Police and army bomb squads need a tracked bomb disposal robot that drives up to a suspect object, inspects it and carries it away while the crew keeps its distance. It works in streets, car parks, lifts and flats, in rain and mud, and must not scar indoor floors. The operator must see ahead, behind and into the jaws. The arm must work all round the vehicle, hold its load if power fails, and fetch three tools by itself.

Squads service the robot in their own workshops, with hand tools and plain machines. Batteries must be changed with the arm in place.

It must carry the squads' side-mounted accessory: 4.5 kg, foot 140 × 78 mm, four M6 screws at 116 × 64 mm, supplied with 24 V and CAN.

| Target | Value |
|---|---|
| Yearly volume | 40 |
| Works cost | under €80,000 |
| Width | at most 800 mm |
| Length over the tracks | at most 1,400 mm |
| Mass, ready to run | at most 450 kg |
| Payload | 20 kg at any reach; 100 kg close in, from the floor |
| Reach ahead of the tracks | at least 1.6 m |
| Reach above ground | at least 2.5 m |
| Jaw opening; grip | at least 250 mm; 500 N per jaw |
| Speed on the level | at least 2.5 km/h |
| Short ramps, arm folded | 30° |
| Supply; running time | 24 V; 2 h |
| Control distance | 150 m, by radio or line |
| Emergency stop | IEC 60947-5-1 |
| Battery ventilation, if the cells can give off gas | IEC 62485-2 |

# The design

**A long arm that also lifts straight up**

1. **Load cases.** Four cases size the machine: 20 kg at full stretch, 100 kg raised from the floor, a 30° ramp, and half the robot's weight on one wheel over a stone (407 × 9.81 / 2 = 2,000 N). Loads use the piece-by-piece estimate of 407 kg; stability uses the lighter design mass of 375 kg.

2. **Telescopic forearm.** The shoulder is 680 mm above ground. The upper arm is 775 mm long, the forearm 500 mm plus 390 mm of stroke, and the jaw tips lie 450 mm past the wrist. Stretched upward this reaches 2,795 mm. A fixed 890 mm forearm would reach as far, but hanging with its tips on the floor it puts the elbow at 1,340 mm. The upper arm could then raise it only 680 + 775 − 1,340 = 115 mm. The telescope lifts 390 mm with almost no moment at the elbow.

3. **Elbow drive in the turret.** A motor and reducer at the elbow weigh 10.5 kg and add 10.5 × 9.81 × 0.775 = 80 N m at the shoulder. The shoulder drive would also carry the whole arm moment, about 900 N m by estimate. Instead, each of two towers holds one drive. The right one turns a sprocket on the shoulder axis, and a 16B chain takes its torque to an equal sprocket at the elbow. The forearm's moment bypasses the shoulder drive, and the forearm keeps its angle while the upper arm swings.

4. **Torque and force on each axis.** Needs include estimated arm masses and, at the telescope, friction in its guides.

| Axis | Needs | Rated / peak |
|---|---|---|
| Each track, 30° | 160 N m | 120 / 240 |
| Shoulder, 100 kg at 0.70 m | about 980 N m | 1,000 / 1,250 |
| Elbow, 20 kg stretched | about 470 N m | 520 / 660 |
| Telescope, 100 kg | about 1,480 N | 1,500 / 2,000 |
| Wrist pitch | about 90 N m | 110 / 130 |
| Wrist roll, 20 kg 0.2 m off axis | 39 N m | 40 / 45 |
| Gripper screw, 600 N per jaw | 7.3 kN | 7.7 / 8.0 |

   The turret gives 300 N m. That turns the stretched, loaded arm on side slopes up to roughly 16°. Friction clutches protect shoulder and elbow, and their angle sensors sit after the clutches, so a slip loses no position.

5. **Upper arm.** Its left half, milled from 6061-T6, carries both joints alone, so the right-hand covers come off without disturbing a bearing. Between the joints, two 18 × 34 mm chords stand 132 mm apart. Bending gives 1,250 / 0.132 = 9.5 kN in each. Half the chain's 12.4 kN adds 6.2 kN, which makes about 26 MPa. The chain runs 40 mm beside the chords' middle and bends them sideways: 12,400 × 40 / (2 × 18 × 34² / 6) = 72 MPa. Together that is about 100 MPa, against a yield strength of about 240 MPa.

**Keeping it upright and moving**

6. **Batteries as ballast.** With the arm sideways, 20 kg and the arm tip the robot over its track edge with about 810 N m. The other 325 kg hold it with 325 × 9.81 × 0.34 = 1,084 N m, a factor of 1.3. That is on level ground; with the arm downhill it can tip before the 16° that the turret drive masters. So the controller board in the hull carries a tilt sensor, and the controller limits reach by slope and load. This costs reach on slopes, and it also stops the tracks before they carry an outstretched arm past the limit. The limit's values are to be worked out and tested before release. Nothing weighs the load; whether the shoulder motor's current while lifting shows it closely enough is to be tested. Sideways, 100 kg at 0.70 m tips with 980 − 150 × 9.81 × 0.135 = 781 N m. Tipping forward, over front wheels only 0.24 m ahead of the turret axis, must be worked out before release. Two lead-gel blocks weigh 88 kg. Lithium at an assumed 30 kg would leave 1.1 and cost more, so lead-gel wins. The blocks lie side by side under the turret. Lifting them out upward would mean removing it, so they slide out through a bow door. A welded bulkhead keeps their gas from the switches.

7. **Tracks.** A moulded belt of this length needs its own mould for 80 tracks a year. I buy C2050 roller chain with steel slats and vulcanised rubber pads instead; a worn pad is changed with its link. The 27-tooth sprocket has a pitch radius of 137 mm, so both peaks pull 2 × 240 / 0.137 = 3.5 kN. At an estimated 407 kg the ramp needs about 2.3 kN with 10 % rolling resistance.

8. **Suspension.** The end wheels swing 3° on rubber buffers, which rises 5 mm and keeps the chassis steady under the arm. The middle wheels hang in tension springs and swing 10°, or 18 mm, before their buffers are fully squeezed. All arms are 12 mm S355 plate with a welded hub, bored afterwards for a composite bush.

9. **Wheels.** Eight road wheels and two idlers share one acetal part. Sealed 6204 bearings sit in tolerance rings, which keep their grip as the acetal expands.

**Jaws, tools and sight**

10. **Gripper.** Two parallelograms keep the jaws parallel over 300 mm. Near closing, the 170 mm links work against a crank lever of 27.9 mm: 2 × 600 × 170 / 27.9 = 7.3 kN on the screw. The Tr10 × 2 screw locks itself. The price is speed: 31.5 mm of screw travel at 3 mm/s takes 10.5 s. A notch between the pads takes a handle. A 100 kg load must hang by a handle or loop there, as friction alone won't hold it.

11. **Tool forks.** Three forks stand on a 712 mm radius about the turret axis, so the gripper meets each one square.

12. **Cameras.** One looks forward from the turret, one back from the right tower, one sits on the gripper, and a zoom camera pans and tilts on the forearm. The first two turn with the turret, so one more is fixed on the bow deck and one on the stern. The bow camera's lead runs above the batteries and through the bulkhead's gas-tight grommet to the radio.

**Forty a year without moulds**

13. **Processes.**
   - Hull: laser-cut aluminium, TIG-welded. Threads are cut in jigs after welding, so distortion doesn't move them.
   - Tower cheeks: welded first. Inner face, reducer seat, dowel holes and foot are then cut in one set-up, which keeps the reducer square to the shoulder.
   - Shafts: turned 42CrMo4; splines are hobbed.
   - Camera niche, zoom housing, bow and stern camera housings, wrist tail and cable guides: sintered PA12, which needs no tool.
   - Electronics: five equal joint amplifiers and two equal junction boards make small batches worthwhile.

14. **Bought parts.** Motors, reducers, bearings, chains, cameras, the radio and the 200 m fibre reel are bought. On a diameter of 140 mm the reel winds in at 3.2 km/h, faster than the robot drives. Below about 129 mm it falls behind, so the controller must slow the robot's backing to keep the line taut.

15. **Cables.** Supply and signals pass a slip ring in the turret's 60 mm bore, a loop to the upper arm, the hollow elbow shaft, a coiled cable along the telescope and the hollow pitch shaft. A second slip ring allows endless roll.

**Order of assembly**

1. Weld the hull, cut its threads and paint it.
2. Fit vents, swing arms, tensioners, springs and wheels; then track drives and tracks.
3. Fit rear panel, stern camera, electronics tray, decks and bow camera.
4. On the bench, join turret floor, slew drive, left tower, upper arm and right tower; bolt the unit to the deck.
5. Add slip ring, hood and amplifiers.
6. Fit forearm, telescope, wrist, gripper and overview camera.
7. Fit magazine and reel, then slide in the batteries.
8. Set the sensors to zero and test the stop circuit.

**Service**

- Batteries: four screws free the bow plate and ten the door. Each block weighs 44 kg and needs two people.
- Slew drive: four M5 free the amplifier box; the hood then lifts off after four M6 and its cable plugs, with the arm in place.
- Gripper: two M4 free its camera, then four M5 from the front free the gripper.
- Hull electronics: the magazine must come off first.

**Check against the brief**

- Volume: no piece made in the works needs a mould; whether the chain's maker has one for the 27 × 120 mm pads must be asked.
- Cost: not costed; a priced parts list must settle it. Lead-gel, bought track chain, repeated boards and mould-free processes serve it.
- Width: met, 689 mm over the sprocket screws.
- Length: met, about 1,215 mm. For lifts, the length with the arm folded is to be worked out.
- Mass: not shown yet. A piece-by-piece estimate gives 407 kg, under a tenth below the 450 kg limit; to be weighed.
- 20 kg at any reach: not shown. Elbow (470 of 520 N m) and wrist roll (39 of 40) must be recalculated with weighed parts; to be tested, on level ground. Slopes cut the reach; whether that will do is a question for the buyer.
- 100 kg close in: to be tested; telescope and shoulder have almost no reserve, and need stronger drives if the arm proves heavier than estimated.
- Reach: met, 1.84 m ahead and 2.79 m up.
- Jaws: opening met, 300 mm; 600 N per jaw by calculation, to be tested.
- Speed: met, 340°/s × 27 × 31.75 mm / 360° = 0.81 m/s, or 2.9 km/h.
- Ramp: to be tested; it exceeds the motors' continuous torque, so short climbs only. Their maker must say how long they bear 160 N m.
- Supply: met, 24 V. Two hours: to be tested; 60 % of 3.6 kWh allows 1.1 kW on average.
- Control distance: line met, 200 m; radio to be tested.
- Emergency stop: to be tested. The button fits the standard 22.3 mm hole and opens the main contactor, but its certificate must be checked.
- Ventilation: met. On boost charge the rule asks 28 × 0.05 × 12 × 8 × 0.15 = 20.2 cm² for the inlet and for the outlet. One 10 cm² vent for each in either hull side would miss that by 1 %, so there are two, which makes 40 cm² each.
- All-round work: met, ±205°.
- Holding without power: met; every arm axis has a brake or locks itself.
- Accessory mount: met, 140 × 78 mm rail, four M6 at 116 × 64 mm, socket with 24 V and CAN.
- Views: met ahead, behind and into the jaws. Both driving cameras turn with the turret, and the zoom camera can pan round to the front and rear only while the forearm is within about 35° of level, so the bow and stern cameras are fixed to the hull. They have no lamps; how well they see at night is to be tested. A lowered arm can hide part of the front view; what it still hides from the bow camera is to be tested.
- Battery change with the arm in place: met; the 170 × 240 mm blocks leave through a bow opening of 344 × 243 mm.
- Tool fetching, rain, mud and floor marks: to be tested.
- Workshop service: met for wear parts. Upper arm and shoulder shaft, wrist body and pitch shaft, and the gripper halves are reamed together and must be replaced as pairs.
- Known weakness: in the last 15° of folding the wrist's tail can hit the upper arm. Only the controller prevents it; there is no stop. The controller alone also keeps the arm off the magazine and the bow camera. All three stay open: the tail must be shortened, which takes a shorter roll motor, or the elbow given a stop, and the other two need guards or separate limit switches.
- Reach limit by slope and load: its values are to be worked out and tested before release. So is tipping forward, with 20 kg stretched and with 100 kg close in.

design.py (build123d, millimetres) builds the pieces and their assembly, and ends with product, the parts list, where each made piece names the folder of its shop programs. Part 1 of 6:

FILE: design.py
"""Tracked bomb disposal robot: two sprung tracks, a six-axis arm with telescope, a parallel gripper and a tool magazine.

x runs forward, y to the robot's left, z up. Plates are drawn in XY with their thickness along z, round pieces about z.
"""
import functools
import math
from contextlib import contextmanager

from build123d import *


# The pose, in degrees: the upper arm above level, the forearm and the wrist against the link before
SHOULDER, ELBOW, WRIST = 55, -71, -23

# Materials and finishes
ALU, ALU_SHEET, STEEL, ALLOY, PLATE_STEEL = "aluminium 6061-T6", "aluminium 5052-H32", "steel C45", "alloy steel 42CrMo4", "structural steel S355"
STAINLESS, POM, NYLON = "stainless steel 303", "acetal (POM)", "PA12"
BLUE, BLACK, OLIVE = "#1f2f78 paint", "#1d1e21 paint", "#4a463a paint"
BLACK_ANODISED, GREY_ANODISED, BLACKENED = "#232427 anodised aluminium", "#4c4e50 anodised aluminium", "blackened steel"

# Standard sizes, by thread
PITCH = {3: 0.5, 4: 0.7, 5: 0.8, 6: 1, 8: 1.25, 10: 1.5, 12: 1.75, 16: 2}  # ISO 261, coarse
CLEAR = {3: 3.4, 4: 4.5, 5: 5.5, 6: 6.6, 8: 9}  # ISO 273, medium
COUNTERBORE = {4: 7.6, 5: 9.5, 6: 11, 8: 14.5}
CAP_HEAD = {3: 5.5, 4: 7, 5: 8.5, 6: 10, 8: 13}  # ISO 4762
BUTTON_HEAD = {4: 7.6, 5: 9.5, 6: 10.5, 8: 14}  # ISO 7380
THIN_NUT = {12: (18, 6), 20: (30, 10)}  # ISO 4035: across flats, height
KEY = {5: (5, 3), 6: (6, 3.5), 10: (8, 5)}  # DIN 6885, by width: height, depth in the shaft
TIGHT, EASY = {4: 3.99, 8: 7.98}, {4: 4.02, 8: 8.02}  # reamers for an m6 dowel: where it stays, and where it comes out
CUP_WIDTH, CUP_PRESS = {68: 14.5, 80: 15.5, 95: 17.5}, 0.05  # ISO 355, series 320, by outside diameter; their interference in aluminium
LEAD_IN = 0.5
FINE = 1.5  # pitch of the axles' and lock nuts' threads
X, Y, Z = Vector(1, 0, 0), Vector(0, 1, 0), Vector(0, 0, 1)
SIDES = {"left": 1, "right": -1}
CUT = Mode.SUBTRACT


# Patterns in which the sizes are given

def polar(r, angle, centre=(0, 0)):
    return centre[0] + r * math.cos(math.radians(angle)), centre[1] + r * math.sin(math.radians(angle))


def bolt_circle(d, count, start=0, centre=(0, 0)):
    return [polar(d / 2, start + 360 * k / count, centre) for k in range(count)]


def grid(xs, ys):
    return [(x, y) for x in xs for y in ys]


def both(size):
    return -size, size


def moved(points, by):
    return [(x + by[0], y + by[1]) for x, y in points]


def from_left(points):
    """Points that are given as seen from the right, in a place that faces left."""
    return [(x, -z) for x, z in points]


def swung(points, angle):
    """Points turned clockwise about the origin."""
    return [polar(math.hypot(x, y), math.degrees(math.atan2(y, x)) - angle) for x, y in points]


def rect(x0, x1, y0, y1, r=0):
    return [(x0, y0, r), (x1, y0, r), (x1, y1, r), (x0, y1, r)]


def centred(w, h, r=0):
    return rect(-w / 2, w / 2, -h / 2, h / 2, r)


# Hull
HULL_HALF, SIDE_T, BELLY_T, RIM_T, BULKHEAD_T = 200, 10, 5, 10, 6  # plate thicknesses
INSIDE_HALF = HULL_HALF - SIDE_T
TAIL_X, NOSE_X, FLOOR_Z, RIM_Z, DECK_Z = -100, 932, 76, 356, 372
RIM_TOP = RIM_Z + RIM_T
BELLY = [(TAIL_X, RIM_Z), (TAIL_X, FLOOR_Z, 90), (865, FLOOR_Z, 13), (NOSE_X, 165, 13), (NOSE_X, 303, 13), (879, RIM_Z)]
BULKHEAD_X, DOOR_FRAME_X, DOOR_FRAME_T, DOOR_T = 340, 836, 8, 6  # the battery bay lies between bulkhead and door
BELLY_SEAM, BOW_FOOT = (BULKHEAD_X + 60, FLOOR_Z), (871, 84)  # the nose drains under the bow plate's foot
STERN, BOW = [*BELLY[:2], BELLY_SEAM], [BOW_FOOT, *BELLY[3:]]
HATCH_HALF, DECK_SEAM, DECK_END = 175, 338, 868
GASKET_FREE, GASKET_T = 2.5, 2  # rubber sheet as cut, and squeezed by a fifth
HATCHES = [rect(-76, 322, *both(HATCH_HALF), 6), rect(348, 834, *both(HATCH_HALF), 6)]
RIM_Y = both(183)
MAGAZINE_SCREWS = grid((-10, 95, 198), RIM_Y) + grid([-88], (-160, -53, 53, 160))
REAR_DECK_SCREWS, FRONT_DECK_SCREWS = grid([330], (-183, -110, -37, 37, 110, 183)), grid([352], RIM_Y) + grid([856], (-183, -61, 61, 183))
BASE_SCREWS = grid((378, 398, 765, 795), RIM_Y)
PANEL_Y, PANEL_Z, PANEL_W, PANEL_H, PANEL_T = 105, 284, 136, 132, 3
PANEL_SCREWS, PANEL_OPENING = grid(both(62), both(60)), (112, 106, 6)
PANEL_HOLE = 22.3  # IEC 60947-5-1
PANEL = {"main": (-38, 34), "lamp": (-2, 36), "stop": (36, 34), "key": (-16, -1), "charge": (-30, -36), "tether": (26, -36)}
TOW_Z, TOW_SCREWS = 302, grid(both(22), both(32))
DECK_PORT, GROMMET_D, EDGE_BUSH_D = (10, -140), 14, 20
STERN_CAMERA_AT, STERN_CAMERA, STERN_CAMERA_SCREWS = (-75, 310), (40, 53), grid(both(14), both(14))  # width and length
BOW_CAMERA_AT, BOW_CAMERA, BOW_CAMERA_SCREWS, BOW_LEAD_X = (813, 100), (70, 56, 44), grid([37], both(21)), 9  # on the front deck, before the turret's base
BAY_X, DOOR_X = BULKHEAD_X + BULKHEAD_T, DOOR_FRAME_X + DOOR_FRAME_T + GASKET_T
BATTERY_X, BATTERY, END_PAD_T = (BAY_X + DOOR_X) / 2, (485, 170, 240), 11
FLOOR_TOP, SKID_H, SKID_Y, STRAP_Y = FLOOR_Z + BELLY_T, 12, (-140, -30, 30, 140), both(140)
BATTERY_Z = FLOOR_TOP + SKID_H
DOOR_HALF, DOOR_TOP = BATTERY[1] + 2, BATTERY_Z + BATTERY[2] + 3  # the opening
DOOR_SCREWS = grid(both(181), (95, 222, 342)) + grid(both(60), (FLOOR_TOP + 6.5, 346))
BOW_POSTS = grid(both(140), (195, 275))
VENT_D, VENTS = 40, [(536, 110), (731, 110), (495, 326), (690, 326)]  # two low inlets behind the wheels and two high outlets behind the track
TRANSIT, TRANSIT_Z = (144, 18), 343
TRANSIT_WAYS = {"minus": (-60, 9), "video": (-36, 4), "antenna": (-22, 4), "arm": (0, 10), "control": (26, 8), "bow": (42, 3), "plus": (60, 9)}  # y and diameter
TRAY_T, TRAY_Z, TRAY_LUG, TRAY_LUG_HOLE, TRAY_LUG_Y = 5, 283, (60, 32, 12), 50, 160
TRAY_SCREWS = [(TAIL_X + BELLY_T + SIDE_T + TRAY_LUG_HOLE, 0), *grid([BULKHEAD_X - TRAY_LUG_HOLE], both(TRAY_LUG_Y))]
TRACK_AMP_AT, TRACK_AMP_SCREWS = grid([200], both(88)), grid(both(64), both(42))
BRANCHES_AT, CONTACTOR_AT, FUSE_AT, RADIO_AT, CONTROLLER_AT = (20, 0), (110, 0), (235, 0), (45, -95), (45, 90)
FOOT_SCREWS, RADIO_SCREWS = grid(both(36), [0]), grid(both(52), both(28))
BOARD, BOARD_T, BOARD_HOLES = (100, 76), 1.6, grid(both(45), both(33))
BRANCH_X = range(-13, 24, 12)  # the junction board's fused branches

# Running gear
TRACK_Y, TRACK_W = 282.5, 120
SPROCKET_AT, SPROCKET_TEETH, SPROCKET_T, DISC_D = (-10, 166), 27, 8, 290
TRACK_PITCH, TRACK_ROLLER, TRACK_INNER, SLAT_RISE = 31.75, 10.16, 9.4, 11.1  # ISO 1275 C2050 chain
TRACK_LINKS, SLAT_T, CLEAT_H = 83, 4, 10  # half the robot's weight on a stone under one pad bends its slat with 280 MPa
WHEEL_X, WHEEL_Z, WHEEL_D, WHEEL_W, TYRE_W = (219, 414, 609, 804), 100, 172, 96, 16  # the rear wheel clears the sprocket's rims over its whole swing
WHEEL_Y = TRACK_Y - WHEEL_W / 2
IDLER_Z, ROLLER_AT, ROLLER_D = 242, (381, 274.2), 92
HUB_CAP_D, ROLLER_CAP_D, HUB_CAP_T = 80, 38, 6
RING_WAVE = 1  # a tolerance ring's height, squeezed by 0.25; at 70 C the acetal seat has grown by 0.12 a side
CAP_CORD, CAP_GROOVE_DEPTH, CAP_GROOVE_W = 2, 1.5, 2.8  # an O-ring seals each cap and holds it when the acetal has crept
WHEEL_BEARING, ROLLER_BEARING, DRIVE_BEARING = (20, 47, 14, 28.6), (15, 32, 9, 20.4), (40, 68, 19, 56)  # 6204, 6002, 32008
WHEEL_SEATS, ROLLER_SEATS, DRIVE_SEATS = (242, 296), (242, 307), (212, 237)  # where each bearing starts, from the centre plane
WHEEL_SEAL, ROLLER_SEAL = (28, 52, 7), (20, 35, 7)  # DIN 3760, on each axle's shoulder
ARM_Y, ARM_T, ARM_HUB = 208, 12, 20
AXLE_HEX, AXLE_ROOT, AXLE_COLLAR, PIVOT_COLLAR, PEG_ROOT = 41, 24, 12, 6, 14  # hexagon collars seat the studs and take the spanner
THRUST_T = ARM_Y - HULL_HALF - PIVOT_COLLAR
CIRCLIP_Y, CIRCLIP_GROOVE, CIRCLIP_T = ARM_Y + ARM_HUB + THRUST_T + 0.2, 23.9, 1.2  # DIN 471
PIVOT_D, BUSH_D, HUB_SEAT_D, ARM_EYE_R = 25, 28, 38, 27  # for half the robot's weight on one wheel
AXLE_Y = ARM_Y + ARM_T
ARM_WHEEL, ARM_LEVER = (-96, -60), (-62, 83)  # from the pivot
ARM_SWING = (3, 10, 10, 3)  # degrees: the end arms sit on rubber, the middle ones hang in springs until they meet theirs
PIVOTS = [(x - ARM_WHEEL[0], WHEEL_Z - ARM_WHEEL[1]) for x in WHEEL_X]
SPRING_Y, SPRING_D, SPRING_WIRE, PEG_D = 266, 26, 5, 12  # the pegs' grooves
PEG_HEAD, PEG_GROOVE, PEG_END, KEEPER_T = 15, 7, SPRING_Y + SPRING_D / 2 + 0.5, 2  # a washer on each peg's end keeps the spring on
ARM_BELLY, STOP_D, STOP_LEVER = (-50, -50, 22), 18, 56  # a sprung arm's lower edge rests on its rebound stop this far from the pivot
BELLY_SLOPE = 45 - math.degrees(math.asin((ARM_EYE_R - ARM_BELLY[2]) / math.hypot(*ARM_BELLY[:2])))
STOP_AT = swung([(-STOP_LEVER, -ARM_EYE_R - STOP_D / 2)], -BELLY_SLOPE)[0]
SPRING_SPAN = math.hypot(WHEEL_X[1] - WHEEL_X[0] + ARM_LEVER[0], ARM_LEVER[1])
SPRING_FITTED, SPRING_FREE, SPRING_COILS = SPRING_SPAN + PEG_D + SPRING_WIRE, 158.5, 23
ARM_END_R, SHOE_AT, SHOE_T = 22, (ARM_WHEEL[0] - 5, ARM_WHEEL[1] + 25), 6
BUFFER, BUFFER_Y, BUFFER_MEETS = (70, 30, 23), HULL_HALF + 16, (0, 8, 8, 0)  # each lies flat on its shoe after that many degrees
BUFFER_BLOCK_H, BUFFER_SCREWS, BUFFER_HOLES = 19, grid(both(12), [0]), both(26)
BUFFER_AT = (SHOE_AT[0], SHOE_AT[1] + SHOE_T + BUFFER[2] + BUFFER_BLOCK_H / 2)
GUIDE_X, GUIDE_T, GUIDE_SCREWS, SLIDE_W, SLIDE_T, SLIDE_L = 733, 31, grid((13, 43, 73, 103), both(36)), 50, AXLE_Y - HULL_HALF, 165
JACK_Y, JACK_L = SLIDE_T / 2, 60  # the screw that tightens the track
DRIVE_PILOT, DRIVE_SCREWS, DRIVE_KEY = 110, bolt_circle(130, 4, 45), (10, 128, 178)
HUB_SCREWS, RING_SCREWS = bolt_circle(72, 12), bolt_circle(205, 6)
HUB_Y = TRACK_Y - SPROCKET_T / 2

# Tool magazine and cable drum
TURRET_X = 565
MAGAZINE_Z, MAGAZINE_HALF, MAGAZINE_T, MAGAZINE_REAR = DECK_Z + 10, 166, 8, -55
SHELF_Z, SHELF_T, SHELF_SCREWS = 503, 6, grid((-2, 35), both(MAGAZINE_HALF + MAGAZINE_T / 2))
DRUM_HOOD, DRUM_HOOD_T = [(262, MAGAZINE_Z), (262, 498, 7), (135, 640, 90), (50, 558)], 3
REEL_AT = (135, 485)
HOLDER_ANGLES, HOLDER_R, HOLDER_RISE, HOLDER_SLOPE = (-20, 0, 20), 712, 33, 45
FORK_T, FORK_SCREWS, HOLDER_CHEEK_T, HOLDER_FEET = 5, grid((18, 120), both(38)), 10, (25, 60)
LATCH_AT, LATCH_Y, LATCH_H = [(264, 1), (-84, -1)], 184, 30
WIND_Z, WIND_Y, WIND_HALF, CARRIAGE_W = 452, -90, 137, 30  # the level wind, and where its carriage stands
WIND_RODS, WIND_SCREWS, PARKING_AT, BACK_PLUG_AT = grid(both(18), [18]), grid(both(147), both(17)), (148, 401), (150, 491)

# Turret; x from its axis, z from the ground
BASE_TOP, RING_Z, TURRET_Z, TURRET_FLOOR = 388, 390, 424, 436
SLEW_RING = (115, 240, 28, 178)  # bore, outside, width, rollers' circle
RING_TOP = RING_Z + SLEW_RING[2]
RING_INNER, RING_OUTER, CABLE_BORE = bolt_circle(139, 12), bolt_circle(217, 12), 60
COLLECTOR_Z, COLLECTOR_SCREWS, ROTOR_SCREWS, DRIVER_T = RING_Z + 4, bolt_circle(74, 4, 45), bolt_circle(44, 2, 90), 4  # the turret's slip ring
MODULE, BACKLASH, SLEW_TEETH, PINION_TEETH, SENSOR_TEETH = 2, 0.15, 90, 22, 18
GEAR_Z, GEAR_W, PINION_X, SENSOR_X = 438, 20, MODULE * (SLEW_TEETH + PINION_TEETH) / 2, MODULE * (SLEW_TEETH + SENSOR_TEETH) / 2
BRIDGE_H, BRIDGE_SCREWS, BRIDGE_DOWELS, SLEW_MOTOR_SCREWS = 37, grid((-28, -7), both(47)), grid([-17.5], both(43)), bolt_circle(52, 4, 45)
SENSOR_BRACKET_H, SENSOR_BRACKET_SCREWS, SENSOR_ANGLE = 30, grid((2, 14), [38]), 20
ROTOR_TOP, SLEW_SHAFT_D, SLEW_KEY = TURRET_FLOOR + SENSOR_BRACKET_H, 20, (6, 15, 35)
PINION_BORE = SLEW_SHAFT_D - 0.02  # ground, and shrunk on at 160 C, which spares the gearbox's bearings
TURRET_REAR, TURRET_FRONT, ROOF_Z, SKIN_T, BEND_R = -155, 137, 605, 3, 7
SHOULDER_AT, NOSE_R, TOWER_SLOPE = (205, 680), 75, 5
CHEEK_Y, CHEEK_T, TOWER_W = 93, 15, 85
TOWER_Y = CHEEK_Y + CHEEK_T
NOSE_TIP, NOSE_TOP = SHOULDER_AT[0] + NOSE_R, SHOULDER_AT[1] + NOSE_R * math.tan(math.radians(45 + TOWER_SLOPE / 2))
TOWER_CREST = (-98, NOSE_TOP - (NOSE_TIP + 98) * math.tan(math.radians(TOWER_SLOPE)))
TOWER_SHROUD = [(TURRET_FRONT - SKIN_T, ROOF_Z), (NOSE_TIP, ROOF_Z, NOSE_R), (NOSE_TIP, NOSE_TOP, NOSE_R), (*TOWER_CREST, BEND_R), (TURRET_REAR, 628, BEND_R), (TURRET_REAR, TURRET_FLOOR)]
HOOD_T, HOOD_R, HOOD_HALF = 5, 11, CHEEK_Y - GASKET_T  # thick enough for M5 threads; a seal lies between each edge and its cheek
TURRET_HOOD = [(TURRET_FRONT, TURRET_FLOOR), (TURRET_FRONT, ROOF_Z, HOOD_R), (TURRET_REAR, ROOF_Z, HOOD_R), (TURRET_REAR, TURRET_FLOOR)]
CHEEK_SCREWS, CHEEK_DOWELS, TIE_W = (-131, -113, -95, 95, 113), both(80), 20
TIE_AT, HOOD_SCREWS = (-58, ROOF_Z - HOOD_T - TIE_W / 2), (-60, -20, 20, 60)  # the hood is screwed down on the tie
TOWER_POSTS = [(-143, 450), (0, 450), (124, 450), (124, 523), (124, 596), (-143, 530), (-143, 620), (-90, 714), (50, 728)]
TOWER_PORT = (-20, 470)  # cable hole in each cheek
GLAND_Y, GLAND_Z, LOOP_AT, LOOP_PLUG_L = TOWER_Y + TOWER_W / 2, 500, (38, 62), 28
TOWER_PLUGS = [(92, 631), (244, 631)]
REDUCER_D, REDUCER_SCREWS, NOSE_POSTS = 112, bolt_circle(126, 8, 22.5), bolt_circle(126, 4, -90)[:3]
REDUCER_DOWELS, SHOULDER_DOWELS, ELBOW_DOWELS = bolt_circle(126, 4, 45), [polar(46, a) for a in (36, 144, 216, 324)], bolt_circle(84, 2, 90)  # carry the torque
SHOULDER_NOSE, ELBOW_NOSE, REDUCER_L = 24, 15, 65  # how far each reducer reaches in from its flange, and out
REDUCER_BODY, SPOT_FACE_D, SPOT_FACE = 140, 144, 1  # each reducer's flange lies on a face that is sunk into its cheek after welding
SHOULDER_SPLINE, ELBOW_SPLINE, SPLINE_PLAY = (23, 94, 112), (18, 106, 124), 0.05  # involute: teeth, from and to
DRUM_SCREWS, DRUM_SPIGOT = bolt_circle(129, 4), 6
PRIMARY_CHAIN, PRIMARY_TEETH, PRIMARY_Z, PRIMARY_SLOPE = (9.525, 6.35, 5.72, 8.2, 1.3), 20, 74, 15  # ISO 606 06B-1
PRIMARY_SPAN = 32 * PRIMARY_CHAIN[0]
WORM_AT, WORM_SLOPE, WORM_SCREWS = polar(-PRIMARY_SPAN, PRIMARY_SLOPE, SHOULDER_AT), -28, bolt_circle(92, 4, 45)
MOTOR_PLATE_T, WORM_BOX_H, CHAIN_TAKE_UP = 6, 46, (-2, 8)  # each gearmotor slides on a plate, by more than a link pair of its chain
MOTOR_PLATE = swung([(-41, -41), (-12, -77), (41, -77), (41, 41), (18, 79), (-38, 79)], -WORM_SLOPE)
MOTOR_PLATE_SCREWS, WASHER_T = swung([(-24, 62), (0, 62), (0, -66), (24, -66)], -WORM_SLOPE), 1.6
CAP_D, CAP_THREAD, HEAD_COLLAR = 44, 24, (68, 5)
BOX_Z, BOX_HALF, BOX_DEPTH = (445, 580), 120, 103
BOX_WALL = [(0, BOX_HALF), (-70, BOX_HALF, BEND_R), (-BOX_DEPTH, 98, BEND_R), (-BOX_DEPTH, -98, BEND_R), (-70, -BOX_HALF, BEND_R), (0, -BOX_HALF)]
BOX_POSTS, STACKS = grid(both(78), (455, 570)), both(47)
STACK_Z = sum(BOX_Z) / 2
LENS_D, LENS_L, LAMP_PITCH = 28, 45, 37
DRIVE_CAMERA, DRIVE_CAMERA_SCREWS = (114, 44, 64), grid([0], both(LAMP_PITCH / 2))
FRONT_CAMERA_AT, REAR_CAMERA_AT, REAR_CAMERA_TILT = (98, 0, 567), (-55, -150, 774), 22
NICHE_HALF, NICHE_Z = 72, (502, 589)
NICHE_PLUG_D = 12
MAST_Z, MAST_X, ANTENNA_Y, BEACON_Y = 600, -190, 176, 136

# Upper arm; x from the shoulder along it
ARM_CHAIN, ARM_TEETH, ARM_CHAIN_Y = (25.4, 15.88, 17.02, 21, 4), 13, -65  # ISO 606 16B-1
UPPER_ARM = 30.5 * ARM_CHAIN[0]
UPPER_Y, HALF_W, UPPER_R, UPPER_WALL, UPPER_EDGE = -8, 40, 75, 7, 6
UPPER_SCREWS, UPPER_DOWELS = grid(range(84, 700, 76), both(34)), [(x, s * (UPPER_R - UPPER_WALL / 2)) for x, s in ((20, -1), (100, 1), (125, 1), (675, -1))]
UPPER_CHORD, CHORD_TOP, JOINT_WELL_D = 18, 34, 130  # between the joints the left half's walls are thick, up to where the chain passes
COVER_SLOT = (10, 4.1)  # takes each cover's second dowel, and gives it room along the arm
COVER_SEAM = 112  # beyond it the cover lifts off with the right tower in place
CHAIN_GUIDE_X, CHAIN_GUIDE_W, CHAIN_GUIDE_DOWELS = (150, 702), 13, grid((198, 578), both(UPPER_SCREWS[1][1]))
FIELD_R, FIELD_T, LID_SEAM, LID_SCREWS = 54, 2, UPPER_ARM - 72, [polar(43, a, (UPPER_ARM, 0)) for a in (-130, -80, -27, 27, 80, 130)]
SHOULDER_BEARING, ELBOW_BEARING, PILOT_BEARING = (60, 95, 23, 80), (50, 80, 20, 67), (25, 52, 15, 33.6)  # 32012, 32010, 6205
DRUM_Y, SHOULDER_SEATS, ELBOW_SEATS = -4, (4, 37), (-46, -18)  # between each pair there is room for both cages
SHOULDER_PAD, SHOULDER_SCREWS = 16, bolt_circle(92, 10, 18)
SHOULDER_FLANGE = UPPER_Y - SHOULDER_PAD - 12
CARTRIDGE_D, CARTRIDGE_Y, CARTRIDGE_SCREWS, ELBOW_SCREWS, ELBOW_HEX = 100, -42, bolt_circle(120, 8, 22.5), bolt_circle(84, 10), 42
ELBOW_FLATS = (-61, ELBOW_SEATS[0] + 0.5)  # the hexagon on the elbow shaft
SENSOR_R = 64
INLET_X, WEB_T = 198, 6
HARNESS_CLIP_X = 731  # on the lid, over the elbow sprocket's teeth
OUTLET_H, OUTLET_L, OUTLET_SCREWS = 24, 45, grid([19], both(18))

# Forearm; x from the elbow along it
FOREARM, STROKE = 500, 390
FOREARM_Y, FOREARM_T, FOREARM_W = 22, 8, 75
FOREARM_IN, FOREARM_OUT = FOREARM_Y + FOREARM_T, FOREARM_Y + FOREARM_T + FOREARM_W
FOREARM_END, FOREARM_TOP, BOX_TOP, FOREARM_BOTTOM, FOREARM_REAR = 428, 73, 171, -55, -250
FOREARM_ROOF = [(FOREARM_END, FOREARM_TOP), (142, FOREARM_TOP, BEND_R - SKIN_T), (86, BOX_TOP, BEND_R), (FOREARM_REAR, BOX_TOP, BEND_R), (FOREARM_REAR, 85)]
FOREARM_KEEL = [FOREARM_ROOF[-1], (FOREARM_REAR, 53, BEND_R), (-182, FOREARM_BOTTOM, BEND_R), (FOREARM_END, FOREARM_BOTTOM)]
FOREARM_POSTS = [(-238, 159), (-80, 159), (78, 159), (-238, 60), *grid((-170, 90, 200, 330), [-45]), *grid((200, 330), [63])]
FOREARM_CAP, TOOL_SOCKET_Z = (-150, 5), 125
TUBE, TUBE_Y, TUBE_Z, TUBE_X = (50, 80, 4), FOREARM_IN + FOREARM_W / 2, 9, (-150, 434)
FRAME_X, FRAME_T, FRAME_SCREWS, SLIDE_PAD_T = (TUBE_X[0] + STROKE, 390), 36, grid((8, 28), both(52)), 4
WIPER_PRESS = 0.8  # across the tube, and across the housing
WALL_X, WALL_T, WALL_SCREWS, SUPPORT_T = -184, 12, (-20, 49, 111), 14
SCREW_AT, COIL_AT, CLIP_AT = (0, 15), (0, -19.5), (21, 41)  # from the tube's axis
COIL_CABLE, COIL_D, COIL_TURNS, COIL_ROD_L, SLEEVE_L, PORT_LEAD = 7.5, 28, 21, 600, 142, 2
SCREW_TEETH, SCREW_GEAR_W, SUPPORT_SCREWS, MOTOR_SCREWS = 34, 10, grid(both(19), both(12)), bolt_circle(40, 4, 45)
SCREW_MOTOR_Z = MODULE * SCREW_TEETH
PLUG_SCREWS, NUT_SCREWS, SLEEVE_SCREWS = grid([15], both(31)), bolt_circle(42, 2, 45), grid(both(16.5), [-11.5])
PLUG_HEAD = TUBE_X[0] - WALL_X - WALL_T - SUPPORT_T
FOREARM_STACK = (41, 108)
BROW_SLOPE = math.degrees(math.atan2(FOREARM_ROOF[1][0] - FOREARM_ROOF[2][0], BOX_TOP - FOREARM_TOP))  # the front of the rear box leans back by this
BROW_SOCKETS = [polar(s, 90 + BROW_SLOPE, FOREARM_ROOF[1]) for s in (27, 68)]
RAIL_AT, RAIL_T, RAIL_SCREWS, TOOL_SCREWS, TOOL_OFFSET = (65, 40), 20, grid(both(40), both(14)), grid(both(58), both(32)), 42

# Wrist; x from the pitch axis
HEAD_Y, HEAD_R, HEAD_REAR = 15, 58, -58
HEAD_OUTLINE = [(HEAD_REAR + 1, FOREARM_BOTTOM + 1, 1), (0, 0, HEAD_R), (HEAD_REAR + 1, 65, 1)]
HEAD_SCREWS, HEAD_COVER_SCREWS, HEAD_POSTS = grid(both(22), (-53, 48)), grid([-51], (-35, 47)), grid([28], both(28))
PITCH_BEARING, ROLL_BEARING = (50, 80, 13, 64), (40, 65, 10, 51.5)  # crossed rollers
PITCH_SEAL, PITCH_RETAINER_T, PITCH_RETAINER_SCREWS = (60, 72, 4), 5, bolt_circle(90, 8, 12.5)
WAVE_D, WAVE_L, WAVE_RING_W, WAVE_PITCH_D, WAVE_BOSS, WAVE_RATIO = 110, 22, 10, 81.3, (28, 56, 5), 160  # strain wave set of size 32, short cup
WAVE_Y = HEAD_Y + PITCH_BEARING[2]
WAVE_TOP, WAVE_SCREWS, WAVE_LID_T = WAVE_Y + WAVE_L, bolt_circle(100, 8, 35), 10
GEAR_SEAT, PITCH_MOTOR_H, PITCH_MOTOR_PILOT, PITCH_QUILL = WAVE_TOP + WAVE_LID_T, 28, 32, (16, 24)
PITCH_MOTOR_SCREWS, PITCH_FLANGE_SCREWS = bolt_circle(50, 4)[:3], bolt_circle(40, 6, 30)
SMALL_DRIVE_H, SMALL_DRIVE_SCREWS, PITCH_DRIVE_AT, TAIL_DRIVES, PAN_DRIVE_X = 42, both(15.5), (-38, -5), grid([8], both(34)), -116
PITCH_FLANGE_DOWELS = [polar(20, a) for a in (60, 120, 240, 300)]  # carry the torque
CUP_DOWEL_HOLE = 4.1  # the flexspline's are reamed out to this; its screws hold the torque, and the dowels back them up
WRIST_Y, WRIST_HALF, WRIST_L, WRIST_TAIL, WRIST_FACE, GRIPPER_X = -40, 46, 40, -180, 85, 104
NOSE_SCREWS, FLANGE_SCREWS, TAIL_SCREWS = [polar(39, a) for a in (52, 128, 232, 308)], grid(both(22), both(12)), grid(both(14), [0])
ROLL_HEX, SLIP_RING_X, SLIP_RING_L, ROLL_LEAD_Y = 14, 12, 38, 36.5
ROLL_FLANGE_X, ROLL_FLANGE_D, ROLL_PILOT = GRIPPER_X - 6, 68, 25
ADAPTER_SCREWS, ADAPTER_DOWELS = [polar(29, a) for a in (70, 110, 250, 290)], grid([0], both(18))
WRIST_STUDS = grid((-30, 0, 30), [14])

# Gripper; x from the pitch axis
LINK_L, LINK_T, CRANK_R, CRANK_HEAD, LINK_SWING = 170, 16, 32, 15, (-3, 56)
SLIDE_BLOCK, BLOCK_BORE, FORK_DEPTH = (16, 14, 8), 10, 11  # in the fork of each crank, which reaches this far past its pin
DRIVE_PIVOT, GUIDE_OFFSET = (155, 48), (-25, 24)
GUIDE_PIVOT = moved([DRIVE_PIVOT], GUIDE_OFFSET)[0]
CRANK_ANGLE = -90 - sum(LINK_SWING) / 2
CROSSHEAD_X, CROSSHEAD_L, CROSSHEAD_W, CROSSHEAD_WAIST = DRIVE_PIVOT[0] + polar(CRANK_R, CRANK_ANGLE)[0], 42, 53, 14
GRIP_RANGE = [DRIVE_PIVOT[0] + polar(CRANK_R, CRANK_ANGLE + a)[0] - CROSSHEAD_X for a in LINK_SWING]
GRIPPER_HALF, GRIPPER_END, LINK_GAP = 22, 298, LINK_T / 2 + 0.2
GRIPPER_NOSE = CROSSHEAD_X + GRIP_RANGE[1] + CROSSHEAD_L / 2
SPINDLE_COLLAR, COLLAR_ROOM, SPINDLE_X = (198, 208), 0.06, (118, 210)
GRIPPER_SCREWS = grid((238, 282), both(23)) + grid([110.5], both(42))
FINGER_L, FINGER_H, JAW_PAD_T, FINGER_SCREWS, FINGER_CHEEK_T = 125, 32, 3, [(22, 10), (35, -6)], 8
FINGER_DOWELS = [(21, -5), (37, 12)]  # keep the jaws parallel under the grip
FINGER_FACE = JAW_PAD_T - DRIVE_PIVOT[1] - polar(LINK_L, LINK_SWING[0])[1]
JAW_PAD_L, JAW_PADS, JAW_NOTCH = 26, (67, 111), (20, 4)  # a handle or pipe lies in the notch between the pads
GRIP_CAMERA_X, GRIP_CAMERA, GRIP_CAMERA_SCREWS, GRIP_CAMERA_GROOVES = 170, (56, 42, 92), grid([155], both(20)), (-13, -5)

# Overview camera; z from the elbow
POST_X, POST_BLOCK_H, PAN_Z, PAN_H, PAN_LID_T, YOKE_Z, TILT_Z = -180, 22, 262, 52, 5, 323, 455
PAN_OUTLINE, PAN_SCREWS, POST_SCREWS = rect(-135, 38, *both(36), 14), grid((-118, 20), both(31.5)), bolt_circle(56, 4, 45)
HEAD_MOTOR_SCREWS, HEAD_SHAFT_D, POST_D, POST_SCREW_H, POST_SPOT = grid((-28, 12), both(14)), 14, 35.8, 13, 3
YOKE_HALF, YOKE_W, YOKE_T, YOKE_BASE_H, YOKE_SCREWS = 41, 64, 12, 20, grid(both(20), [YOKE_Z + 10 - TILT_Z])
ZOOM_X, ZOOM_HALF, ZOOM_WALL = (-135, 100), 38, 3
SHADE = [(ZOOM_HALF + 2, 24), (ZOOM_HALF + 2, ZOOM_HALF + 2, 4), (-ZOOM_HALF - 2, ZOOM_HALF + 2, 4), (-ZOOM_HALF - 2, 24)]
SHADE_SCREWS, ZOOM_SCREWS = grid([sum(ZOOM_X) / 2 + 55 * k for k in range(-2, 3)], both(ZOOM_HALF - 7)), grid((40, 75), [0])
ZOOM_TOP, ZOOM_RIM, ZOOM_VENT = ZOOM_HALF - GASKET_T, 6.5, (-112, 12)  # the sunshade is its lid, and lies on a gasket
LENS_Z, WINDOW_D, WINDOW_T = -5, 52, 2


# ---------------------------------------------------------------- the list of pieces

PIECES = {}


def listed(entry):
    """Enters make_hull_side() in the list of pieces as "Hull side"."""
    def enter(make):
        make = functools.cache(make)
        folder = make.__name__.removeprefix("make_")
        make.title = folder.replace("_", " ").capitalize()
        PIECES[make.title] = entry if "bought" in entry else {"folder": folder, **entry}
        return make
    return enter


def made(material, finish, **more):
    return listed({"material": material, "finish": finish, **more})


def bought(name, material, finish, grams, **more):
    return listed({"bought": name, "material": material, "finish": finish, "grams": grams, **more})


def male(d, z0, z1, pitch=None):
    return [{"male": True, "d": d, "pitch": pitch or PITCH[d], "from": [0, 0, z0], "to": [0, 0, z1]}]


def female(d, z0, z1, points=((0, 0),), pitch=None):
    return [{"male": False, "d": d, "pitch": pitch or PITCH[d], "from": [x, y, z0], "to": [x, y, z1]} for x, y in points]


# ---------------------------------------------------------------- sketches

def linked(arcs):
    """A face from arcs (start, middle, end) and sharp corners (one point), with straight lines between them."""
    edges = []
    for arc, following in zip(arcs, arcs[1:] + arcs[:1]):
        if len(arc) == 3:
            edges.append(Edge.make_three_point_arc(*arc))
        if (following[0] - arc[-1]).length > 1e-5:
            edges.append(Edge.make_line(arc[-1], following[0]))
    return Face(Wire(edges))


def outline(corners):
    """A sketch through corners (x, y) or (x, y, radius)."""
    points, arcs = [Vector(c[0], c[1]) for c in corners], []
    for k, (corner, p) in enumerate(zip(corners, points)):
        r = corner[2] if len(corner) > 2 else 0
        a, b = (points[k - 1] - p).normalized(), (points[(k + 1) % len(points)] - p).normalized()
        half = math.acos(max(-1, a.dot(b))) / 2
        arcs.append([p + a * (r / math.tan(half)), p + (a + b).normalized() * (r / math.sin(half) - r), p + b * (r / math.tan(half))] if r else [p])
    return linked(arcs)


def wrapped(circles):
    """A sketch drawn tight round circles (x, y, radius), counter-clockwise; a negative radius is a hollow."""
    ways, arcs = [], []
    for a, b in zip(circles, circles[1:] + circles[:1]):
        ways.append(math.degrees(math.atan2(b[1] - a[1], b[0] - a[0]) - math.acos((a[2] - b[2]) / math.dist(a[:2], b[:2]))))
    for k, (x, y, r) in enumerate(circles):
        turn = (ways[k] - ways[k - 1]) % math.copysign(360, r)
        arcs.append([Vector(polar(r, ways[k - 1] + turn * f, (x, y))) for f in (0, 0.5, 1)])
    return linked(arcs)


def strip(corners, t):
    """The section of a bent sheet: one face runs through the corners (x, y, radius on that face), the metal lies left of it."""
    points = [Vector(c[0], c[1]) for c in corners]
    left = [Z.cross(b - a).normalized() for a, b in zip(points, points[1:])]
    other = []
    for corner, p, a, b in zip(corners, points, left[:1] + left, left + left[-1:]):
        q = p + (a + b) * (t / (1 + a.dot(b)))
        other.append((q.X, q.Y, corner[2] - math.copysign(t, a.cross(b).Z) if len(corner) > 2 else 0))
    return outline([*corners, *other[::-1]])


def hexagon(across_flats):
    return bolt_circle(across_flats / math.cos(math.pi / 6), 6)


def pitch_radius(pitch, teeth):
    return pitch / 2 / math.sin(math.pi / teeth)


def sprocket_teeth(pitch, teeth, roller, tip):
    """A chain wheel's sketch, with a roller seat on +x and teeth that stand tip above the pitch circle."""
    r, seat, arcs = pitch_radius(pitch, teeth), roller / 2 + 0.15, []
    for k in range(teeth):
        foot = Vector(polar(seat, 115, (r, 0)))
        top = foot + Vector(polar(1, 25)) * ((r + tip - foot.X) / math.cos(math.radians(25)))
        crest = [top, Vector(polar(top.length, 180 / teeth)), Vector(top.X, -top.Y).rotate(Axis.Z, 360 / teeth)]
        gap = [[Vector(foot.X, -foot.Y), Vector(r - seat, 0), foot], crest]
        arcs += [[p.rotate(Axis.Z, 360 * k / teeth) for p in arc] for arc in gap]
    return linked(arcs)


def gear_teeth(teeth, backlash=BACKLASH, room=0):
    """A 20 degree involute wheel's sketch, with a tooth on +x; room raises root and tip, for the hub of a spline."""
    r, pressure = MODULE * teeth / 2, math.radians(20)
    base, root, tip = r * math.cos(pressure), r - 1.25 * MODULE + room, r + MODULE + room

    def half(radius):
        roll = math.acos(min(1, base / radius))
        return math.degrees((math.pi * MODULE / 2 - backlash) / 2 / r + math.tan(pressure) - pressure - math.tan(roll) + roll)
    arcs, flank = [], (max(base, root), r, tip)
    for k in range(teeth):
        rising, falling = ([Vector(polar(q, 360 * k / teeth + s * half(q))) for q in (root, *flank)] for s in (-1, 1))
        arcs += [rising[:1], rising[1:], falling[:0:-1], falling[:1]] if base > root else [rising[1:], falling[:0:-1]]
    return linked(arcs)


# ---------------------------------------------------------------- features, for use inside BuildPart

def pad(sketch, z0, z1, mode=Mode.ADD, plane=Plane.XY):
    """Extrudes a sketch, or an outline's corners, from z0 to z1."""
    face = sketch if isinstance(sketch, Face) else outline(sketch)
    extrude(face.moved(plane.offset(z0).location), z1 - z0, dir=plane.z_dir, mode=mode)


def pocket(sketch, z0, z1, plane=Plane.XY):
    pad(sketch, z0, z1, CUT, plane)


def boss(d, z0, z1, points=((0, 0),), mode=Mode.ADD, plane=Plane.XY):
    circles = [Face(Wire.make_circle(d / 2)).moved(plane.location * Pos(x, y, z0)) for x, y in points]
    extrude(circles, z1 - z0, dir=plane.z_dir, mode=mode)


def holes(points, d, z0=-1000, z1=1000, plane=Plane.XY):
    boss(d, z0, z1, points, CUT, plane)


def half_section(profile):
    """The sketch to revolve, through corners (diameter, z) or (diameter, z, chamfer)."""
    points, corners = [Vector(p[0] / 2, 0, p[1]) for p in profile], []
    for k, (corner, p) in enumerate(zip(profile, points)):
        corners += [p + (q - p).normalized() * corner[2] for q in (points[k - 1], points[(k + 1) % len(points)])] if len(corner) > 2 else [p]
    return Face(Wire.make_polygon(corners))


def turned(profile, mode=Mode.ADD):
    revolve(half_section(profile), Axis.Z, mode=mode)


def stepped(z0, outside, inside=(), lead=LEAD_IN):
    """Revolves a shaft or ring from z0 through steps (diameter, up to z), outside and inside; every proud edge has a lead-in."""
    def run(steps, sign):
        corners, z = [], z0
        for k, (d, end) in enumerate(steps):
            for at, beside in ((z, k - 1), (end, k + 1)):
                proud = not 0 <= beside < len(steps) or sign * (d - steps[beside][0]) > 3 * lead
                corners.append((d, at, lead) if proud and lead else (d, at))
            z = end
        return corners
    turned(run(outside, 1) + (run(inside, -1) if inside else [(0, z0), (0, outside[-1][1])])[::-1])


def groove(d, z0, z1, top):
    turned([(d, z0), (top, z0), (top, z1), (d, z1)], CUT)


def relief(d, pitch, shoulder, way):
    """The run-out groove of a thread, two pitches wide, on that side of its shoulder."""
    groove(d - 1.5 * pitch, shoulder, shoulder + way * 2 * pitch, d)


def sink(profile, points, z, way):
    """Cuts a hole of that half section (diameter, depth) at each point, (x, y) on level z or (x, y, z), going that way."""
    tool = Solid.revolve(half_section(profile), 360, Axis.Z)
    add([tool.moved(Plane(Vector(*p, z) if len(p) == 2 else Vector(*p), z_dir=way).location) for p in points], mode=CUT)


def drilled(points, d, depth, z=0, way=-Z):
    sink([(0, 0), (d, 0), (d, depth), (0, depth + 0.3 * d)], points, z, way)


def tapped(points, m, depth=None, z=0, way=-Z):
    """Threads of size m: right through along z, or blind, with the core drilled three pitches deeper."""
    if depth is None:
        return holes(points, m)
    core, end = m - PITCH[m], depth + 3 * PITCH[m]
    sink([(0, 0), (m, 0), (m, depth), (core, depth), (core, end), (0, end + 0.3 * core)], points, z, way)


def counterbored(points, m, z, way=-Z, deep=None):
    deep = deep or m
    sink([(0, -50), (COUNTERBORE[m], -50), (COUNTERBORE[m], deep), (CLEAR[m], deep), (CLEAR[m], 200), (0, 200)], points, z, way)


def countersunk(points, m, z, way=-Z):
    head = round(2.24 * m + 0.1, 1)  # ISO 10642
    sink([(0, 0), (head, 0), (CLEAR[m], (head - CLEAR[m]) / 2), (CLEAR[m], 200), (0, 200)], points, z, way)


def keyseat(d, key):
    """The seat of a key (width, from z, to z) on the +x side of a shaft."""
    w, z0, z1 = key
    pocket(rect(-w / 2, w / 2, z0, z1, w / 2), d / 2 - KEY[w][1], d, Plane.YZ)


def keyway(d, w, z0, z1, way=1):
    pocket(rect(0, way * (d / 2 + KEY[w][0] - KEY[w][1] + 0.3), -w / 2, w / 2), z0, z1)


def key_on(d, key, way=1, square=False):
    """A key as it sits in its shaft, with round ends (form A) or square ones (form B)."""
    w, z0, z1 = key
    seat = d / 2 - KEY[w][1]
    pad(rect(-w / 2, w / 2, z0, z1, 0 if square else w / 2), way * seat, way * (seat + KEY[w][0]), plane=Plane.YZ)


def spline_on(spline):
    teeth, z0, z1 = spline
    pad(gear_teeth(teeth, SPLINE_PLAY), z0, z1)


# ---------------------------------------------------------------- standard parts

def ring(outside, bore, width, z=0):
    with BuildPart() as part:
        stepped(z, [(outside, z + width)], [(bore, z + width)], lead=0)
    return part.part


def spacer(outside, bore, width):
    with BuildPart() as part:
        stepped(0, [(outside, width)], [(bore, width)])
    return part.part


def bearing_ring(size, outer, taper=0):
    """A ring of a bearing (bore, outside, width, diameter between the rings); taper slants the raceway."""
    bore, outside, width, race = size
    seat, race = (outside, race + 0.1) if outer else (bore, race)
    with BuildPart() as part:
        turned([(seat, 0, 0.3), (seat, width, 0.3), (race + taper, width), (race - taper, 0)])
    return part.part


def bearing_cup(size, taper=3):
    """The outer ring of a taper roller bearing, narrower than its cone; its back face lies on z = 0."""
    _, outside, width, race = size
    cup = CUP_WIDTH[outside]
    with BuildPart() as part:
        turned([(outside, 0, 0.3), (outside, cup, 0.3), (race + 0.1 + taper * (2 * cup / width - 1), cup), (race + 0.1 - taper, 0)])
    return part.part


def lip_seal(shaft, outside, width):
    with BuildPart() as part:
        turned([(shaft + 2, 0), (outside, 0), (outside, width), (outside - 3, width), (outside - 3, 1.5), (shaft + 4, 1.5), (shaft + 3, width - 1), (shaft, width - 1), (shaft, width - 2)])
    return part.part


def lock_nut(thread, face, outside, width):
    with BuildPart() as part:  # DIN 981
        turned([(thread, 0), (face, 0), (outside, 2), (outside, width), (thread, width)])
        with PolarLocations(outside / 2, 4):
            Box(5, 6, 3 * width, mode=CUT)
    return part.part


def parallel_key(d, key):
    with BuildPart() as part:
        key_on(d, key)
    return part.part


def standoff(m, length):
    with BuildPart() as part:
        pad(hexagon({3: 5.5, 5: 8}[m]), 0, length)
        boss(m, -m - 3, 0)
        holes([(0, 0)], m, length - 2 * m - 1, length)
    return part.part


def bought_standoff(m, length):
    return bought(f"male-female hexagon standoff M{m} x {length}", "steel", "zinc steel", round(m * m * length / 60, 1), threads=male(m, 0, -m - 3) + female(m, length, length - 2 * m - 1))


def hardened_dowel(d, length):
    return bought(f"hardened dowel pin {d} m6 x {length}, steel, ISO 8734", "hardened steel, 60 HRC", "ground steel", round(d * d * length / 162, 1))


def o_ring(bore, cord):
    with BuildPart() as part:
        Torus((bore + cord) / 2, cord / 2)
    return part.part


def turnbuckle(chain):
    """Takes the place of five links: a fork on each end pin, a right and a left hand M12 rod, two lock nuts and the sleeve."""
    pitch, roller, inner, height, t = chain
    pin, face = 2.5 * pitch, inner / 2 + t + 0.1
    with BuildPart() as part:
        boss(12, *both(pin - 20), plane=Plane.YZ)
        pad(hexagon(18), *both(28), plane=Plane.YZ)
        for s in both(1):
            pad(rect(s * (pin - 24), s * (pin + height / 2), *both(height / 2), 4), *both(face + t))
            pocket(rect(s * (pin - 13), s * (pin + height), *both(height)), *both(face))
        boss(roller / 2, *both(face), grid(both(pin), [0]))
    return part.part.solid()


def roller_chain(chain, teeth, span, tightened=False):
    """A chain (pitch, roller, inner width, plate height, plate thickness) round two equal sprockets, span apart along x."""
    pitch, roller, inner, height, t = chain
    r, run = pitch_radius(pitch, teeth), span / pitch
    pins = []
    for k in range(round(2 * run + teeth)):
        back, s = divmod(k, run + teeth / 2)
        x, y = (s * pitch, r) if s < run else polar(r, 90 - (s - run) * 360 / teeth, (span, 0))
        pins.append((span - x, -y) if back else (x, y))
    links = []
    for outer in (0, 1):
        with BuildPart() as link:
            for s in both(1):
                face = inner / 2 + outer * (t + 0.1)
                pad(centred(pitch + height, height, height / 2), s * face, s * (face + t))
            boss(roller / 2 if outer else roller, -face, face, grid(both(pitch / 2), [0]))
            if not outer:
                holes(grid(both(pitch / 2), [0]), roller / 2 + 0.1)
        links.append(link.part.solid())
    places, middle = link_places(pins), int(run / 2)
    solids = [links[k % 2].moved(place) for k, place in enumerate(places)]
    if tightened:
        solids[middle - 2:middle + 3] = [turnbuckle(chain).moved(places[middle])]
    return Part(Compound(solids).wrapped)


def link_places(pins):
    return [Location(((a[0] + b[0]) / 2, (a[1] + b[1]) / 2), math.degrees(math.atan2(b[1] - a[1], b[0] - a[0]))) for a, b in zip(pins, pins[1:] + pins[:1])]


# Screws are A4-80. Every thread is set with medium thread locker, which also seals those that pass a wall.
FASTENERS = {"Cap screw": "ISO4762", "Button screw": "ISO7380", "Countersunk screw": "ISO10642", "Set screw": "ISO4026"}


@functools.cache
def make_screw(kind, m, length):
    head = {"Cap screw": [(m, 0), (CAP_HEAD[m], 0), (CAP_HEAD[m], m), (0, m)],
            "Button screw": [(m, 0), (BUTTON_HEAD.get(m), 0), (BUTTON_HEAD.get(m), 0.15 * m), (m, 0.55 * m), (0, 0.55 * m)],
            "Countersunk screw": [(m, -0.62 * m), (2.24 * m, 0), (0, 0)],
            "Set screw": [(m, 0), (0, 0)]}[kind]
    top = head[-1][1]
    with BuildPart() as part:
        turned([(0, -length), (m, -length), *head])
        pocket(hexagon((0.8 if kind == "Cap screw" else 0.55) * m), top - 0.45 * m, top)
    return part.part


def nut(m, across_flats, height):
    with BuildPart() as part:
        pad(hexagon(across_flats), 0, height)
        turned([(m, 0), (across_flats - 1.5, 0), (1.2 * across_flats, 0.2 * height), (1.2 * across_flats, 0.8 * height), (across_flats - 1.5, height), (m, height)], Mode.INTERSECT)
    return part.part


@listed({"bought": "ISO4035 M20x1.5"})
def make_axle_nut():
    return nut(20, *THIN_NUT[20])


@listed({"bought": "ISO4035 M12"})
def make_roller_nut():
    return nut(12, *THIN_NUT[12])


@bought_standoff(5, 75)
def make_short_post():
    return standoff(5, 75)


@bought_standoff(5, 85)
def make_post():
    return standoff(5, 85)


@bought_standoff(5, 100)
def make_long_post():
    return standoff(5, 100)


@bought_standoff(3, 10)
def make_board_foot():
    return standoff(3, 10)


@bought_standoff(3, 20)
def make_board_spacer():
    return standoff(3, 20)


# ---------------------------------------------------------------- hull

@made(ALU, BLUE)
def make_hull_side():
    with BuildPart() as part:
        pad(BELLY, 0, SIDE_T)
        holes([SPROCKET_AT], DRIVE_PILOT)
        holes(moved(DRIVE_SCREWS, SPROCKET_AT), CLEAR[8])
        holes(PIVOTS, 20.2)
        holes(VENTS, VENT_D + 0.5)
        holes([ROLLER_AT, *moved(PIVOTS[1:3], STOP_AT)], 12.2)
        tapped(moved(GUIDE_SCREWS, (GUIDE_X, IDLER_Z)), 6)
        tapped([p for pivot, angle in zip(PIVOTS, BUFFER_MEETS) for p in moved(swung(moved(BUFFER_SCREWS, BUFFER_AT), angle), pivot)], 6)
    return part.part

@made(ALU_SHEET, BLUE)
def make_stern_plate():
    with BuildPart() as part:
        pad(strip(STERN, BELLY_T), *both(INSIDE_HALF))
        wall = Plane((TAIL_X, 0, 0), x_dir=-Z, z_dir=X)
        pocket(outline(centred(*PANEL_OPENING)).moved(Pos(PANEL_Y, PANEL_Z)), 0, BELLY_T, wall)
        holes(moved(PANEL_SCREWS, (PANEL_Y, PANEL_Z)) + moved(STERN_CAMERA_SCREWS, STERN_CAMERA_AT), 4, 0, BELLY_T, wall)  # M4
        holes(moved(TOW_SCREWS, (0, TOW_Z)), CLEAR[6], 0, BELLY_T, wall)
        holes([STERN_CAMERA_AT], PANEL_HOLE, 0, BELLY_T, wall)
    return part.part


@made(ALU, BLUE)
def make_tow_doubler():  # takes the hitch's screws, and leads its pull into the rim
    with BuildPart() as part:
        pad(rect(*both(36), TOW_Z - 44, RIM_Z, 3), 0, SIDE_T)
        tapped(moved(TOW_SCREWS, (0, TOW_Z)), 6)
    return part.part


@made(ALU_SHEET, BLUE)
def make_floor_plate():
    with BuildPart() as part:
        pad(rect(BELLY_SEAM[0], BELLY[2][0], *both(INSIDE_HALF)), 0, BELLY_T)
    return part.part


@made(ALU_SHEET, BLUE)
def make_bow_plate():
    with BuildPart() as part:
        pad(strip(BOW, BELLY_T), *both(INSIDE_HALF - 0.5))
        holes([(z, y) for y, z in BOW_POSTS], CLEAR[5], NOSE_X - BELLY_T, NOSE_X, Plane.YZ)  # it comes off for the batteries
    return part.part


@made(ALU, BLUE)
def make_bulkhead():  # welded all round: it keeps the batteries' gas from the motors and switches
    with BuildPart() as part:
        pad(rect(*both(INSIDE_HALF), FLOOR_TOP, RIM_Z), 0, BULKHEAD_T)
        pocket(outline(centred(*TRANSIT, 4)).moved(Pos(0, TRANSIT_Z)), 0, BULKHEAD_T)
    return part.part


@bought("split gas-tight cable grommet for a 144 x 18 opening, seven cables", "rubber EPDM", "black rubber", 30)
def make_cable_transit():
    width, height = TRANSIT
    with BuildPart() as part:
        pad(centred(width + 0.4, height + 0.4, 4), 0, BULKHEAD_T)
        pad(centred(width + 6, height + 6, 6), -3, 0)
        for y, d in TRANSIT_WAYS.values():
            holes([(y, 0)], d)
    return part.part


@made(ALU, BLUE)
def make_door_frame():
    with BuildPart() as part:
        pad(rect(*both(INSIDE_HALF), FLOOR_TOP, RIM_Z), 0, DOOR_FRAME_T)
        pocket(rect(*both(DOOR_HALF), BATTERY_Z, DOOR_TOP, 1.5), 0, DOOR_FRAME_T)
        tapped(DOOR_SCREWS, 5)
    return part.part


def door_leaf(t):
    pad(rect(*both(INSIDE_HALF - 1), FLOOR_TOP + 0.5, RIM_Z - 1, 4), 0, t)
    for s in both(1):  # to pass the front pivots' nuts
        pocket(outline(centred(24, 38, 3)).moved(Pos(s * INSIDE_HALF, PIVOTS[-1][1])), 0, t)
    holes(DOOR_SCREWS, CLEAR[5])


@made(ALU, BLUE)
def make_battery_door():
    with BuildPart() as part:
        door_leaf(DOOR_T)
        tapped(BOW_POSTS, 5)
    return part.part


@made("rubber EPDM", "black rubber")
def make_door_gasket():
    with BuildPart() as part:
        door_leaf(GASKET_FREE)
        pocket(rect(*both(DOOR_HALF), BATTERY_Z, DOOR_TOP, 1.5), 0, GASKET_FREE)
    return part.part


@bought("labyrinth vent plug M40 x 1.5 with flame gauze, 10 cm2 free, IP54", "PA6", "#1f2f78 plastic", 20, threads=male(VENT_D, 0, -16, FINE))
def make_bay_vent():  # four in and four out give 40 cm2 each; IEC 62485-2 asks 20.2 for 12 cells of 150 Ah on boost charge
    with BuildPart() as part:
        stepped(-16, [(VENT_D, 0), (48, 12)])
        holes([(0, 0)], 36, -16, 10)
        pocket(rect(0, 30, *both(18)), 1.5, 10)  # open downward and to both sides
        pocket(rect(-14, 10, *both(30)), 1.5, 10)
    return part.part


@bought("gland lock nut M40 x 1.5, 5 high", "brass", "nickel", 24, threads=female(VENT_D, 0, 5, pitch=FINE))
def make_vent_nut():
    return nut(VENT_D, 46, 5)


@made(ALU, BLUE)
def make_hull_rim():
    with BuildPart() as part:
        pad(rect(TAIL_X, BELLY[-1][0], *both(HULL_HALF), 3), 0, RIM_T)
        for hatch in HATCHES:
            pocket(hatch, 0, RIM_T)
        tapped(MAGAZINE_SCREWS + REAR_DECK_SCREWS + FRONT_DECK_SCREWS, 6)
        tapped(BASE_SCREWS, 8)
        tapped(moved(BOW_CAMERA_SCREWS, BOW_CAMERA_AT), 4)
    return part.part


@made("rubber EPDM", "black rubber")
def make_deck_gasket():
    with BuildPart() as part:
        pad(rect(TAIL_X, DECK_SEAM, *both(HULL_HALF), 3), 0, GASKET_FREE)
        pocket(HATCHES[0], 0, GASKET_FREE)
        holes(MAGAZINE_SCREWS + REAR_DECK_SCREWS, CLEAR[6])
    return part.part


@made(ALU, BLUE)
def make_rear_deck():
    with BuildPart() as part:
        pad(rect(TAIL_X, DECK_SEAM, *both(HULL_HALF), 3), 0, DECK_Z - RIM_TOP - GASKET_T)
        holes(MAGAZINE_SCREWS + REAR_DECK_SCREWS, CLEAR[6])
        holes([DECK_PORT], PANEL_HOLE)  # the reel's plug
    return part.part


@bought("push-in cable bush for a 14 mm hole, cable 6", "rubber EPDM", "black rubber", 1)
def make_grommet():
    with BuildPart() as part:
        stepped(-5, [(GROMMET_D + 0.4, 0), (18, 2)], [(6, 2)], lead=0)
    return part.part


@bought("open cable bush for a 20 mm hole, bore 16", "rubber EPDM", "black rubber", 1)
def make_edge_bush():
    with BuildPart() as part:
        stepped(-5, [(EDGE_BUSH_D + 0.4, 0), (24, 2)], [(16, 2)], lead=0)
    return part.part


@made(ALU, BLUE)
def make_front_deck():
    with BuildPart() as part:
        pad(rect(DECK_SEAM + 1, DECK_END, *both(HULL_HALF), 3), 0, DECK_Z - RIM_TOP)
        holes(FRONT_DECK_SCREWS, CLEAR[6])
        holes(BASE_SCREWS, CLEAR[8])
        holes([(TURRET_X, 0)], 110)  # the arm's harness
        holes(moved(BOW_CAMERA_SCREWS, BOW_CAMERA_AT), CLEAR[4])
        holes(moved([(BOW_LEAD_X, 0)], BOW_CAMERA_AT), 10)  # the bow camera's lead
    return part.part


@made(ALU, BLUE)
def make_rear_panel():
    with BuildPart() as part:
        pad(centred(PANEL_W, PANEL_H, 5), 0, PANEL_T)
        holes(PANEL.values(), PANEL_HOLE)
        holes(PANEL_SCREWS, CLEAR[4])
    return part.part


@made("rubber EPDM", "black rubber")
def make_panel_gasket():
    with BuildPart() as part:
        pad(centred(PANEL_W, PANEL_H, 5), 0, GASKET_FREE)
        pocket(centred(*PANEL_OPENING), 0, GASKET_FREE)
        holes(PANEL_SCREWS, CLEAR[4])
    return part.part


PANEL_THREAD = male(22, 0, -12, 1)


@bought("round panel nut M22 x 1", "brass", "nickel", 8, threads=female(22, 0, 4, pitch=1))
def make_panel_nut():
    return ring(28, 22, 4)


def panel_unit(front, depth):
    """A switch, lamp or socket: steps (diameter, up to z) in front of the panel, its threaded body behind."""
    stepped(-PANEL_T - depth, [(22, 0), *front], lead=0)


@bought("sealed emergency stop button M22, head 30, 2 NC, 24 V 3 A", "PA6", "red plastic", 60, threads=PANEL_THREAD)
def make_stop_button():
    with BuildPart() as part:
        panel_unit([(29, 8), (20, 18)], 44)
        turned([(0, 18), (30, 18), (30, 32, 3), (0, 32)])
    return part.part


@bought("LED signal lamp 22 mm, green, 24 V 0.5 W", "PC", "#20d070 plastic", 20, threads=PANEL_THREAD)
def make_power_lamp():
    with BuildPart() as part:
        panel_unit([(26, 4), (20, 11)], 37)
    return part.part


@bought("battery main switch 22 mm, 24 V 150 A", "PA6", "grey plastic", 140, threads=PANEL_THREAD)
def make_main_switch():
    with BuildPart() as part:
        panel_unit([(32, 10), (26, 30)], 44)
    return part.part


@bought("key selector switch 22 mm, 2 positions, 24 V 3 A", "zinc", "black plastic", 70, threads=PANEL_THREAD)
def make_key_switch():
    with BuildPart() as part:
        panel_unit([(28, 6), (22, 16)], 37)
        pocket(centred(2, 10), 10, 16)
    return part.part


@bought("circular signal socket 22 mm with screw cap, 8 poles, 3 A, key A", "zinc", "nickel", 60, threads=PANEL_THREAD)
def make_panel_socket():
    with BuildPart() as part:
        panel_unit([(30, 4), (26, 10), (34, 22)], 18)
    return part.part
